**Hand-over after the customer visit: cable gland for steel wire armoured cable**

The customer builds indoor switchboards and wants a gland that ends an armoured supply cable at the enclosure wall. It must hold the cable by its armour, keep pull off the terminals and bond the armour to earth.

**Volume and cost:** 100,000 a year, at a factory cost of no more than €4 each.

**Cable (BS 5467, 600/1000 V):**
- Inner sheath up to 26.2 mm, outer sheath up to 33.5 mm.
- Armour wires of 1.6 or 2.0 mm. One gland must take both.

**Enclosure:**
- Entry thread M32 x 1.5 to IEC 60423, 10 mm long, without undercut. It goes into plain holes of 32.2 to 32.5 mm, sometimes into tapped ones.
- Wall thickness 0.5 to 5 mm, with or without an earth tag. We supply tag and rubber shroud from stock.

**Room and mass:**
- At most 55 mm across.
- With the cable fitted, at most 28 mm out from the wall, because the cables bend away close behind.
- At most 220 g, without tag and shroud.

**Loads (BS 6121-1):**
- Armour slip test at 4.41 kN.
- Proof torque of 110 N m on the armour clamping. Fitters pull up to about 50 N m with two adjustable spanners.
- Earth fault of 4 kA for one second (assumed, not from the standard).

**Surroundings:** dry, indoors, -20 to +90 °C. Nobody needs a seal against water.

**Use:** the fitter works alone at the board, and the cable must not twist while he tightens. The bore should suit the standard's 26.3 to 26.8 mm. An inspector must be able to open the joint years later, look at the wires and make it good again with the same gland.

# The design

## What the cable and the wall ask for

The pull runs from the armour through the gland into the wall. The fault current takes the same road, so every piece on it must be bare metal. There are three load cases:

- **Fitting, 50 N m:** the grip must then hold 4.4 kN.
- **Proof, 110 N m:** this tries to burst whatever surrounds the wires and crush whatever lies under them.
- **Fault, 4 kA for 1 s:** this needs section and tight contact.

Dry indoor use means no seals.

## Gripping two wire sizes

The wires are splayed over a cone on the body, and a nut squeezes them there.

| Choice | Option | Outcome |
|---|---|---|
| Clamp | Taper cut in the nut, straight on the wires | Chosen: no extra piece |
| | Loose ring between nut and wires | Does not rub the wires, but a 1.5 mm ring over 2.0 mm wires needs an M42 thread. Ring, nut, flange and thread together add over 30 g and break the 220 g limit |
| Cone angle, a side | 25° | Chosen: stands 24.4 mm out on 2.0 mm wires |
| | 12° | Nut 3.8 mm longer and 1.8 mm further out: 30 mm against 28, and about 225 g |
| Wall fixing | Locknut | Chosen: works in plain holes |
| | Thread in the wall only | A 1 mm wall holds less than one turn |

The steep angle also lowers the bursting force. At friction 0.15, 110 N m gives an axial force of 110 / (0.00024 + 0.15 × 0.0190 / cos 30° + 0.15 × 0.0177 / sin 25°) = 11.2 kN. Across the wires that is 11.2 / sin 25° = 26.5 kN. At 12° the outward part would be a third greater.

A taper that turns on the wires could drag them round. The cone therefore has a diamond knurl, 0.3 mm deep at 1.2 mm pitch, while the taper stays smooth. The wires bed into the knurl and the nut slides over them.

## Fitting the wires inside the thread

The cone is 33 mm at its foot and 3.5 mm long. A 2.5 mm nose runs down to 28.6 mm and leads the wires on. Their ends meet a step 1.2 mm high.

The outer edges of 2.0 mm wires then lie on 33 + 2 × 2.0 × cos 25° = 36.6 mm. The nut's thread must pass over them. M39 x 1.5 has a core of 37.4 mm, which leaves 0.4 mm a side. M36 would not pass, and a larger thread would only add width and brass.

All three hexagons are 42.4 mm across flats, so one spanner setting serves them all. Blunted corners bring the greatest width to 48 mm.

Run home without a cable, the nut's taper rests on a seat on the body, 1.1 mm off the cone. Both wire sizes are thicker than that, so the nut always stops on the wires. They lift it 1.2 and 2.2 mm off the seat. On 2.0 mm wires, 2.7 turns of full thread stay engaged, not counting the lead chamfer on the body and the countersink in the nut.

The thread's lead angle is 0.7°, far below the friction angle, so the clamp stays tight without a locking part.

## Passing the cable through

The bore is 26.4 mm, with both ends chamfered to spare the inner sheath. The nut's throat is 34 mm and passes the 33.5 mm outer sheath. The body's flange is 4.4 mm thick and takes the second spanner, which keeps the body from turning.

## Nearly two turns on the wall

The entry thread has no undercut, so its last 1.1 mm before the shoulder is run-out. A 0.7 mm recess in the locknut clears part of this and lets the nut come within 0.4 mm of the shoulder, so it clamps a bare 0.5 mm wall. With a 0.4 mm recess it would stop at 0.7 mm and leave that wall loose.

The locknut is 3.6 mm thick. Recess and countersink leave 2.65 mm of full thread, 1.8 turns. A deeper recess reaches thinner walls but costs thread. The entry thread's lead chamfer is cut flat, 1 mm deep but only 0.5 mm long. A 5 mm wall then takes a tag of up to 1.1 mm on full thread, where a chamfer 1 mm long would allow 0.6 mm, and a tag of 1.5 mm still leaves 9.5 − 5 − 1.5 − 0.7 = 2.3 mm, 1.5 turns.

At 50 N m and friction 0.15 the locknut pulls with 50 / (0.00024 + 0.15 × 0.0155 / cos 30° + 0.15 × 0.0193) = 8.6 kN, well above the 4.4 kN load. Over 190 mm² of thread that is 45 MPa in shear; a 1.5 mm tag on a 5 mm wall makes it 52 MPa.

## Brass, and how little of it to cut away

Plastic cannot bond the armour. Steel needs plating against rust. Aluminium's oxide film is a poor earth contact. CW617N brass stamps hot, cuts cleanly and works bare.

Cut from 42.4 mm hexagon bar, the three pieces would take about 680 g of brass for 200 g of gland. At 100,000 a year and €4 each, dies are the better spend.

| Piece | Material | Process | What it asks of the shape |
|---|---|---|---|
| Body | brass CW617N | Hot stamped, then turned from the cone end and from the entry end | 3° draft on the flange; a 2 mm relief behind the rear thread; thread, seat and cone turned in one chucking |
| Gland nut | brass CW617N | Hot stamped; collar turned first, then held by it for the inside | 1.5° draft on the flats; a round collar to grip; run-out behind the thread |
| Locknut | brass CW617N | Hot stamped, faced on both sides, bored and threaded | 3° draft; bearing face square to the thread |

The flats stay as blasted. Nothing is plated or painted, since the shoulder carries the earth current. No parts are bought in; tag and shroud come from stock.

## Putting it together

In the factory, hold the body by its flange, screw the gland nut on from the cone end, collar outward, and run the locknut up the entry thread. Pack with tag and shroud.

On site:
1. Slide shroud and gland nut over the cable and strip it.
2. Push the body in under the armour, wires up to the step.
3. Tighten the nut while holding the flange.
4. Pass the entry through tag and wall, tighten the locknut while holding the flange, and draw the shroud up over the gland nut.

## Check against the brief

| Target | Verdict |
|---|---|
| M32 x 1.5, 10 mm, no undercut | Met: 10 mm, including a 0.5 mm lead chamfer and the run-out |
| Cable sizes and bore | Met: bore 26.4 mm, throat 34 mm, both wire sizes stop the nut |
| Wall 0.5 to 5 mm | Met: 0.4 to 6.1 mm for wall and tag together. On a 5 mm wall, a tag over 1.1 mm costs the locknut some of its full thread; one of 1.5 mm leaves 1.5 turns |
| 55 mm across | Met: 48 mm |
| 28 mm from the wall | Met: 23.4 mm on 1.6 mm wires, 24.4 mm on 2.0 mm, which leaves 3.6 mm for the tag |
| 220 g | Met: about 200 g |
| Pull of 4.41 kN | To be tested. At 50 N m the wires are squeezed with 9.1 kN at friction 0.2; 9.1 × (0.4 + 0.2) × cos 25° = 4.9 kN, if the knurl gives 0.4 |
| Proof torque, 110 N m | Not shown: the estimate reaches yield in the cone. To be strengthened, then tested, see below |
| 4 kA for 1 s | To be tested at the contacts. If it all took the spigot's 170 mm² core, 24 A/mm² would warm the brass by about 12 K |
| -20 to +90 °C | All brass; grip after heat cycles to be tested |
| No twist; can be reopened | Both nuts unscrew, but the grip of a knurl that wires have already marked is to be tested. Twist to be tested: the flange takes a second spanner, but the knurl must hold the wires against the turning taper. At the locknut, friction on the shoulder only about matches the thread's 25 N m, so the flange must be held there too; whether one fitter reaches both sides of the wall is to be asked |
| €4 | Not costed: brass, stamping, turning and the share of the dies must be priced before release. Stamped blanks, three pieces and one alloy serve it |

Weak spots that stay open:

- **Proof torque:** I estimate up to 135 MPa of hoop stress in the nut and 140 to 200 MPa in the cone. Stamped brass yields at 140 to 200 MPa, so the bore may shrink slightly. Before release the cone's nose and the nut's collar need more section, until both stresses lie safely below yield, within the 20 g or so left under the mass limit. The nut's wall is only 1.5 mm at the flats, at the inner end of its thread.
- **Short wires:** the clamp bears on the last 2 to 3 mm of each wire. Wires cut short of the step lose grip, so the fitting sheet must give the length to strip.
- **Locknut:** 110 N m would bring its thread to yield or past it. It is for 50 N m, which the same sheet must state.
- **Tapped holes:** they need a countersink, or a tag at least 1.1 mm thick, to clear the run-out. Whether the customer can always use one or the other has yet to be asked.
- **Bare armour:** the outer sheath ends behind the nut, so the shroud must cover the wires.

design.py (build123d, millimetres) builds the pieces and their assembly, and ends with product, the parts list, where each made piece names the folder of its shop programs. Its other words: bodies: what moves as one, the first standing still; joints: a tree, each at 0 in the pose drawn; stops: copies that meet at the end of a range; order: each copy with the way it comes from, and how far; show: about six seconds of the product at work; stands: false if it is held, hung or bolted down; mounted: what a wall, door or bench holds; comes_out: pulls right out; yearly: how many are made in a year; spec: the ratings, loads, sizes and flows of such a product; tools: tool points with their payload.

FILE: design.py
"""Brass indoor gland for steel wire armoured cable, BS 6121-1 type BW, size 32."""
from math import cos, pi, radians, sin, sqrt, tan

from build123d import *


PITCH = 1.5  # both threads
THREAD_LEAD = 1  # chamfer at the start of an outside thread
COUNTERSINK = 0.2  # beyond the major diameter of an inside thread
ACROSS_FLATS = 42.4  # all three hexagons, at the parting of the dies
CORNER_D = 48  # over the blunted corners of flange and locknut
DRAFT = 3
RIM_R = 25  # a radius beyond the hexagons' corners

# Body: z = 0 is the shoulder that bears on the wall, +z is toward the cable
ENTRY_D = 32  # IEC 60423 M32 x 1.5, without undercut as BS 6121-1:1989 asks
ENTRY_L = 10
ENTRY_LEAD_L = 0.5  # a flat lead chamfer, which leaves room for the tag on a 5 mm wall
ENTRY_RUNOUT = 1.1
BORE_D = 26.4  # BS 6121-1:1989: 26.3 to 26.8, for an inner sheath up to 26.2
MOUTH_CHAMFER = 0.5
FLANGE_L = 4.4
REAR_D = 39  # M39 x 1.5
REAR_L = 9.3  # from the flange, with its relief
RELIEF_L = 2
LAND_L = 0.6  # keeps the thread clear of the run-out in the nut
WIRE_STOP_D = 35.4  # ledge for the wires' ends; the nut's taper closes over it
FOOT_D = 33  # of the armour cone; 2.0 wires lie 0.4 inside the nut's thread
CONE_L = 3.5
CONE_ANGLE = 25  # a side, on the cone and in the nut; steep, to keep the bursting force low
NOSE_L = 2.5  # leads the wires onto the cone, and backs it against crushing
TIP_D = 28.6
TIP_CHAMFER = 0.3
KNURL_PITCH = 1.2  # DIN 82 RGE
KNURL_ANGLE = 30
KNURL_DEPTH = 0.3
KNURL_W = 3

# Gland nut: z = 0 is the face toward the flange, +z is toward the cable
NUT_L = 16.2
NUT_HEX_L = 11.6  # to the root of the collar
NUT_DRAFT = 1.5
NUT_CORNER_D = 46  # over the blunted corners
NUT_FACE_D = 42.6
NUT_CHAMFER_ANGLE = 30  # from the face, at the corners and into the thread
NUT_BACK_ANGLE = 20
COLLAR_D = 40.5
COLLAR_CHAMFER = 0.3
NUT_THREAD_L = 8  # with its run-out
THROAT_D = 34  # BS 6121-1:1989: passes an outer sheath of 33.5
THROAT_CHAMFER = 0.5

# Locknut: z = 0 is the face that bears on the wall
LOCKNUT_L = 3.6
LOCKNUT_FACE_D = 41.5
LOCKNUT_CHAMFER_ANGLE = 15  # from the crown, at the corners and into the thread
LOCKNUT_RECESS = 0.7  # clears the entry thread's run-out, down to a wall of 0.4
LOCKNUT_RECESS_D = 33

# As sold, without cable: the gland nut is run home on the body's seat and covers the cone
NUT_GAP = 1.6
LOCKNUT_GAP = ENTRY_RUNOUT - LOCKNUT_RECESS  # the threading tool gets no closer
WALL = 3  # enclosure wall and earth tag
WIRE_D = 1.6  # armour; 2.0 wires leave three turns of the gland nut engaged

PULL_N = 4410  # BS 6121-1:1989 armour slip test; knurl and taper hold it from 50 N m on the gland nut
PROOF_NM = 110  # BS 6121-1:1989 proof torque, on a dry gland; not a fitting torque


def rise(run, angle):
    return run * tan(radians(angle))


def taper_l(large_d, small_d):
    return (large_d - small_d) / 2 / tan(radians(CONE_ANGLE))


SEAT_D = REAR_D - 2 * THREAD_LEAD
NOSE_D = FOOT_D - 2 * rise(CONE_L, CONE_ANGLE)
RELIEF_Z = FLANGE_L + RELIEF_L
REAR_Z = FLANGE_L + REAR_L
SEAT_Z = REAR_Z + LAND_L
FOOT_Z = SEAT_Z + taper_l(SEAT_D, WIRE_STOP_D)
NOSE_Z = FOOT_Z + CONE_L
TIP_Z = NOSE_Z + NOSE_L
KNURL_D, KNURL_Z = (FOOT_D + NOSE_D) / 2, FOOT_Z + CONE_L / 2
THROAT_Z = SEAT_Z - FLANGE_L - NUT_GAP + taper_l(SEAT_D, THROAT_D)
TAPER_D = THROAT_D + 2 * rise(THROAT_Z - NUT_THREAD_L, CONE_ANGLE)
# Down to the thread's core the crown's countersink takes 0.25, which leaves 1.8 turns
LOCKNUT_SINK = rise(COUNTERSINK + PITCH / 2, LOCKNUT_CHAMFER_ANGLE)
# Run home, the taper stands 1.1 off the cone, so with a cable the nut stops on the wires
SHUT_GAP = (WIRE_STOP_D - FOOT_D) / 2 * cos(radians(CONE_ANGLE))
WIRE_LIFT = (WIRE_D - SHUT_GAP) / sin(radians(CONE_ANGLE))
AXIS_HEIGHT = ACROSS_FLATS / 2


def hexagon(corner_d):
    with BuildSketch() as outline:
        RegularPolygon(ACROSS_FLATS / 2, 6, major_radius=False)
        Circle(corner_d / 2, mode=Mode.INTERSECT)
    return outline.sketch


def rims(part, d):
    """The circular edges of diameter d, lowest first."""
    circles = part.edges().filter_by(GeomType.CIRCLE)
    return circles.filter_by(lambda edge: abs(2 * edge.radius - d) < 0.01).sort_by(Axis.Z)


def make_body():
    with BuildPart() as body:
        # Spanner flange
        extrude(hexagon(CORNER_D), FLANGE_L, taper=DRAFT)
        # Entry thread
        with BuildSketch(Plane.XZ):
            Polygon((0, -ENTRY_L), (ENTRY_D / 2 - THREAD_LEAD, -ENTRY_L),
                    (ENTRY_D / 2, ENTRY_LEAD_L - ENTRY_L), (ENTRY_D / 2, 0), (0, 0), align=None)
        revolve(axis=Axis.Z)
        # Relief, rear thread, seat of the empty nut, wire stop, armour cone and nose
        with BuildSketch(Plane.XZ):
            Polygon((0, FLANGE_L), (SEAT_D / 2, FLANGE_L), (SEAT_D / 2, RELIEF_Z),
                    (REAR_D / 2, RELIEF_Z), (REAR_D / 2, REAR_Z - THREAD_LEAD), (SEAT_D / 2, REAR_Z),
                    (SEAT_D / 2, SEAT_Z), (WIRE_STOP_D / 2, FOOT_Z), (FOOT_D / 2, FOOT_Z),
                    (NOSE_D / 2, NOSE_Z), (TIP_D / 2, TIP_Z), (0, TIP_Z), align=None)
        revolve(axis=Axis.Z)
        # Cable bore, with no edge left to cut the inner sheath
        Hole(BORE_D / 2)
        chamfer(rims(body, BORE_D)[0], MOUTH_CHAMFER)
        chamfer(rims(body, BORE_D)[-1], TIP_CHAMFER)
        # Diamond knurl: the wires bed into it, and stay still while the nut turns on them
        tooth = Pos(KNURL_D / 2, 0, KNURL_Z) * Rot(Y=-CONE_ANGLE)
        side, length = KNURL_DEPTH * sqrt(2), KNURL_W / cos(radians(KNURL_ANGLE))
        for slant in (KNURL_ANGLE, -KNURL_ANGLE):
            with PolarLocations(0, round(pi * KNURL_D / KNURL_PITCH)), Locations(tooth * Rot(X=slant)):
                Box(side, side, length, rotation=(0, 0, 45), mode=Mode.SUBTRACT)
    return body.part


def make_gland_nut():
    with BuildPart() as nut:
        # Hexagon, with its corners chamfered at both ends
        extrude(hexagon(NUT_CORNER_D), NUT_HEX_L, taper=NUT_DRAFT)
        with BuildSketch(Plane.XZ):
            drop = rise(RIM_R - NUT_FACE_D / 2, NUT_CHAMFER_ANGLE)
            Polygon((NUT_FACE_D / 2, 0), (RIM_R, 0), (RIM_R, drop), align=None)
            drop = rise(RIM_R - COLLAR_D / 2, NUT_BACK_ANGLE)
            Polygon((COLLAR_D / 2, NUT_HEX_L), (RIM_R, NUT_HEX_L - drop), (RIM_R, NUT_HEX_L), align=None)
        revolve(axis=Axis.Z, mode=Mode.SUBTRACT)
        # Collar, which backs the taper against bursting
        with BuildSketch(Plane.XY.offset(NUT_HEX_L)):
            Circle(COLLAR_D / 2)
        extrude(amount=NUT_L - NUT_HEX_L)
        chamfer(rims(nut, COLLAR_D)[-1], COLLAR_CHAMFER)
        # Thread, the taper under the hexagon that presses the wires on the cone, and throat
        with BuildSketch(Plane.XZ):
            Polygon((0, 0), (REAR_D / 2 + COUNTERSINK, 0), (REAR_D / 2, rise(COUNTERSINK, NUT_CHAMFER_ANGLE)),
                    (REAR_D / 2, NUT_THREAD_L), (TAPER_D / 2, NUT_THREAD_L),
                    (THROAT_D / 2, THROAT_Z), (THROAT_D / 2, NUT_L - THROAT_CHAMFER),
                    (THROAT_D / 2 + THROAT_CHAMFER, NUT_L), (0, NUT_L), align=None)
        revolve(axis=Axis.Z, mode=Mode.SUBTRACT)
    return nut.part


def make_locknut():
    with BuildPart() as locknut:
        extrude(hexagon(CORNER_D), LOCKNUT_L, taper=DRAFT)
        with BuildSketch(Plane.XZ):
            # Shallow chamfer from the flat ring out to the corners
            drop = rise(RIM_R - LOCKNUT_FACE_D / 2, LOCKNUT_CHAMFER_ANGLE)
            Polygon((LOCKNUT_FACE_D / 2, LOCKNUT_L), (RIM_R, LOCKNUT_L - drop),
                    (RIM_R, LOCKNUT_L), align=None)
            # IEC 60423 M32 x 1.5, between the recess and a shallow countersink
            mouth_r, drop = ENTRY_D / 2 + COUNTERSINK, rise(COUNTERSINK, LOCKNUT_CHAMFER_ANGLE)
            Polygon((0, 0), (LOCKNUT_RECESS_D / 2, 0), (LOCKNUT_RECESS_D / 2, LOCKNUT_RECESS),
                    (ENTRY_D / 2, LOCKNUT_RECESS), (ENTRY_D / 2, LOCKNUT_L - drop),
                    (mouth_r, LOCKNUT_L), (0, LOCKNUT_L), align=None)
        revolve(axis=Axis.Z, mode=Mode.SUBTRACT)
    return locknut.part


def thread(male, d, start, end):
    return {"male": male, "d": d, "pitch": PITCH, "from": [0, 0, start], "to": [0, 0, end]}


def brass(folder, *threads):
    # The flats are blasted matt and the turned faces bright; one finish for both
    return {"folder": folder, "material": "brass CW617N", "finish": "brass", "threads": threads}


def turned(travel):
    """Degrees that a nut turns over this travel."""
    return round(360 * travel / PITCH)


if __name__ == "__main__":
    assembly = Compound(children=[
        Location((0, 0, AXIS_HEIGHT), (-90, 0, 0)) * make_body(),  # Body-1
        Location((0, FLANGE_L + NUT_GAP, AXIS_HEIGHT), (-90, 0, 0)) * make_gland_nut(),  # Gland nut-1
        Location((0, -LOCKNUT_GAP, AXIS_HEIGHT), (90, 0, 0)) * make_locknut(),  # Locknut-1
    ])

product = {
    "name": "Brass armoured cable gland, BW 32",
    "yearly": 100000,
    # The kit's earth tag and shroud are packed loose and left out
    "pieces": {
        "Body": brass("body", thread(True, ENTRY_D, -ENTRY_L, -ENTRY_RUNOUT),
                      thread(True, REAR_D, REAR_Z, RELIEF_Z)),
        "Gland nut": brass("gland_nut", thread(False, REAR_D, 0, NUT_THREAD_L)),
        "Locknut": brass("locknut", thread(False, ENTRY_D, LOCKNUT_RECESS, LOCKNUT_L - LOCKNUT_SINK)),
    },
    "bodies": {"body": ["Body-1"], "gland nut": ["Gland nut-1"], "locknut": ["Locknut-1"]},
    # In use the nuts stop on the armour and on the wall, and thread friction keeps
    # them tight; without cable and wall they run free
    "joints": [
        {"name": "armour clamp", "type": "screw", "on": "body", "moves": "gland nut",
         "at": [0, 0, AXIS_HEIGHT], "axis": [0, 1, 0], "pitch": PITCH,
         "range": [0, turned(REAR_L - NUT_GAP)], "comes_out": True},
        {"name": "wall clamp", "type": "screw", "on": "body", "moves": "locknut",
         "at": [0, 0, AXIS_HEIGHT], "axis": [0, -1, 0], "pitch": PITCH,
         "range": [0, turned(ENTRY_L - LOCKNUT_GAP)], "comes_out": True},
    ],
    "stops": [{"joint": "armour clamp", "at": 0, "between": ["Gland nut-1", "Body-1"]}],
    "order": [
        {"put": ["Body-1"]},
        {"put": ["Gland nut-1"], "from": [0, 1, 0], "travel": NUT_L},
        {"put": ["Locknut-1"], "from": [0, -1, 0], "travel": ENTRY_L},
    ],
    "show": [
        {"move": {"wall clamp": turned(ENTRY_L - LOCKNUT_GAP),
                  "armour clamp": turned(REAR_L - NUT_GAP)}, "seconds": 2.5},
        {"move": {"wall clamp": turned(WALL - LOCKNUT_GAP)}, "seconds": 1.5},
        {"move": {"armour clamp": turned(WIRE_LIFT)}, "seconds": 2},
    ],
    "stands": False,  # in use it is clamped in an enclosure's wall
    "mounted": ["Body-1"],
    "spec": {
        "size": [CORNER_D, ENTRY_L + FLANGE_L + NUT_GAP + NUT_L, ACROSS_FLATS],
        "grams": 200,  # as drawn
        "volts": 1000,  # of the cable; the gland itself only carries earth faults
        "hz": 50,
        "ka": 4,  # earth fault for one second, assumed
        "ip": 30,  # only with a cable fitted; this type has no seal
        "mates": [["Body-1", "gland M32"]],
        "swap": {"pull": [0, 1, 0], "grip": "Body-1", "release": "wall clamp", "live": False, "tools": True},
        "loads": [{"on": "Gland nut-1", "newtons": PULL_N, "way": [0, 1, 0], "at": [0, FOOT_Z, AXIS_HEIGHT]},
                  {"on": "Locknut-1", "newtons": PULL_N, "way": [0, -1, 0], "at": [0, -LOCKNUT_GAP, AXIS_HEIGHT]},
                  {"joint": "armour clamp", "newton_metres": PROOF_NM}],
    },
}
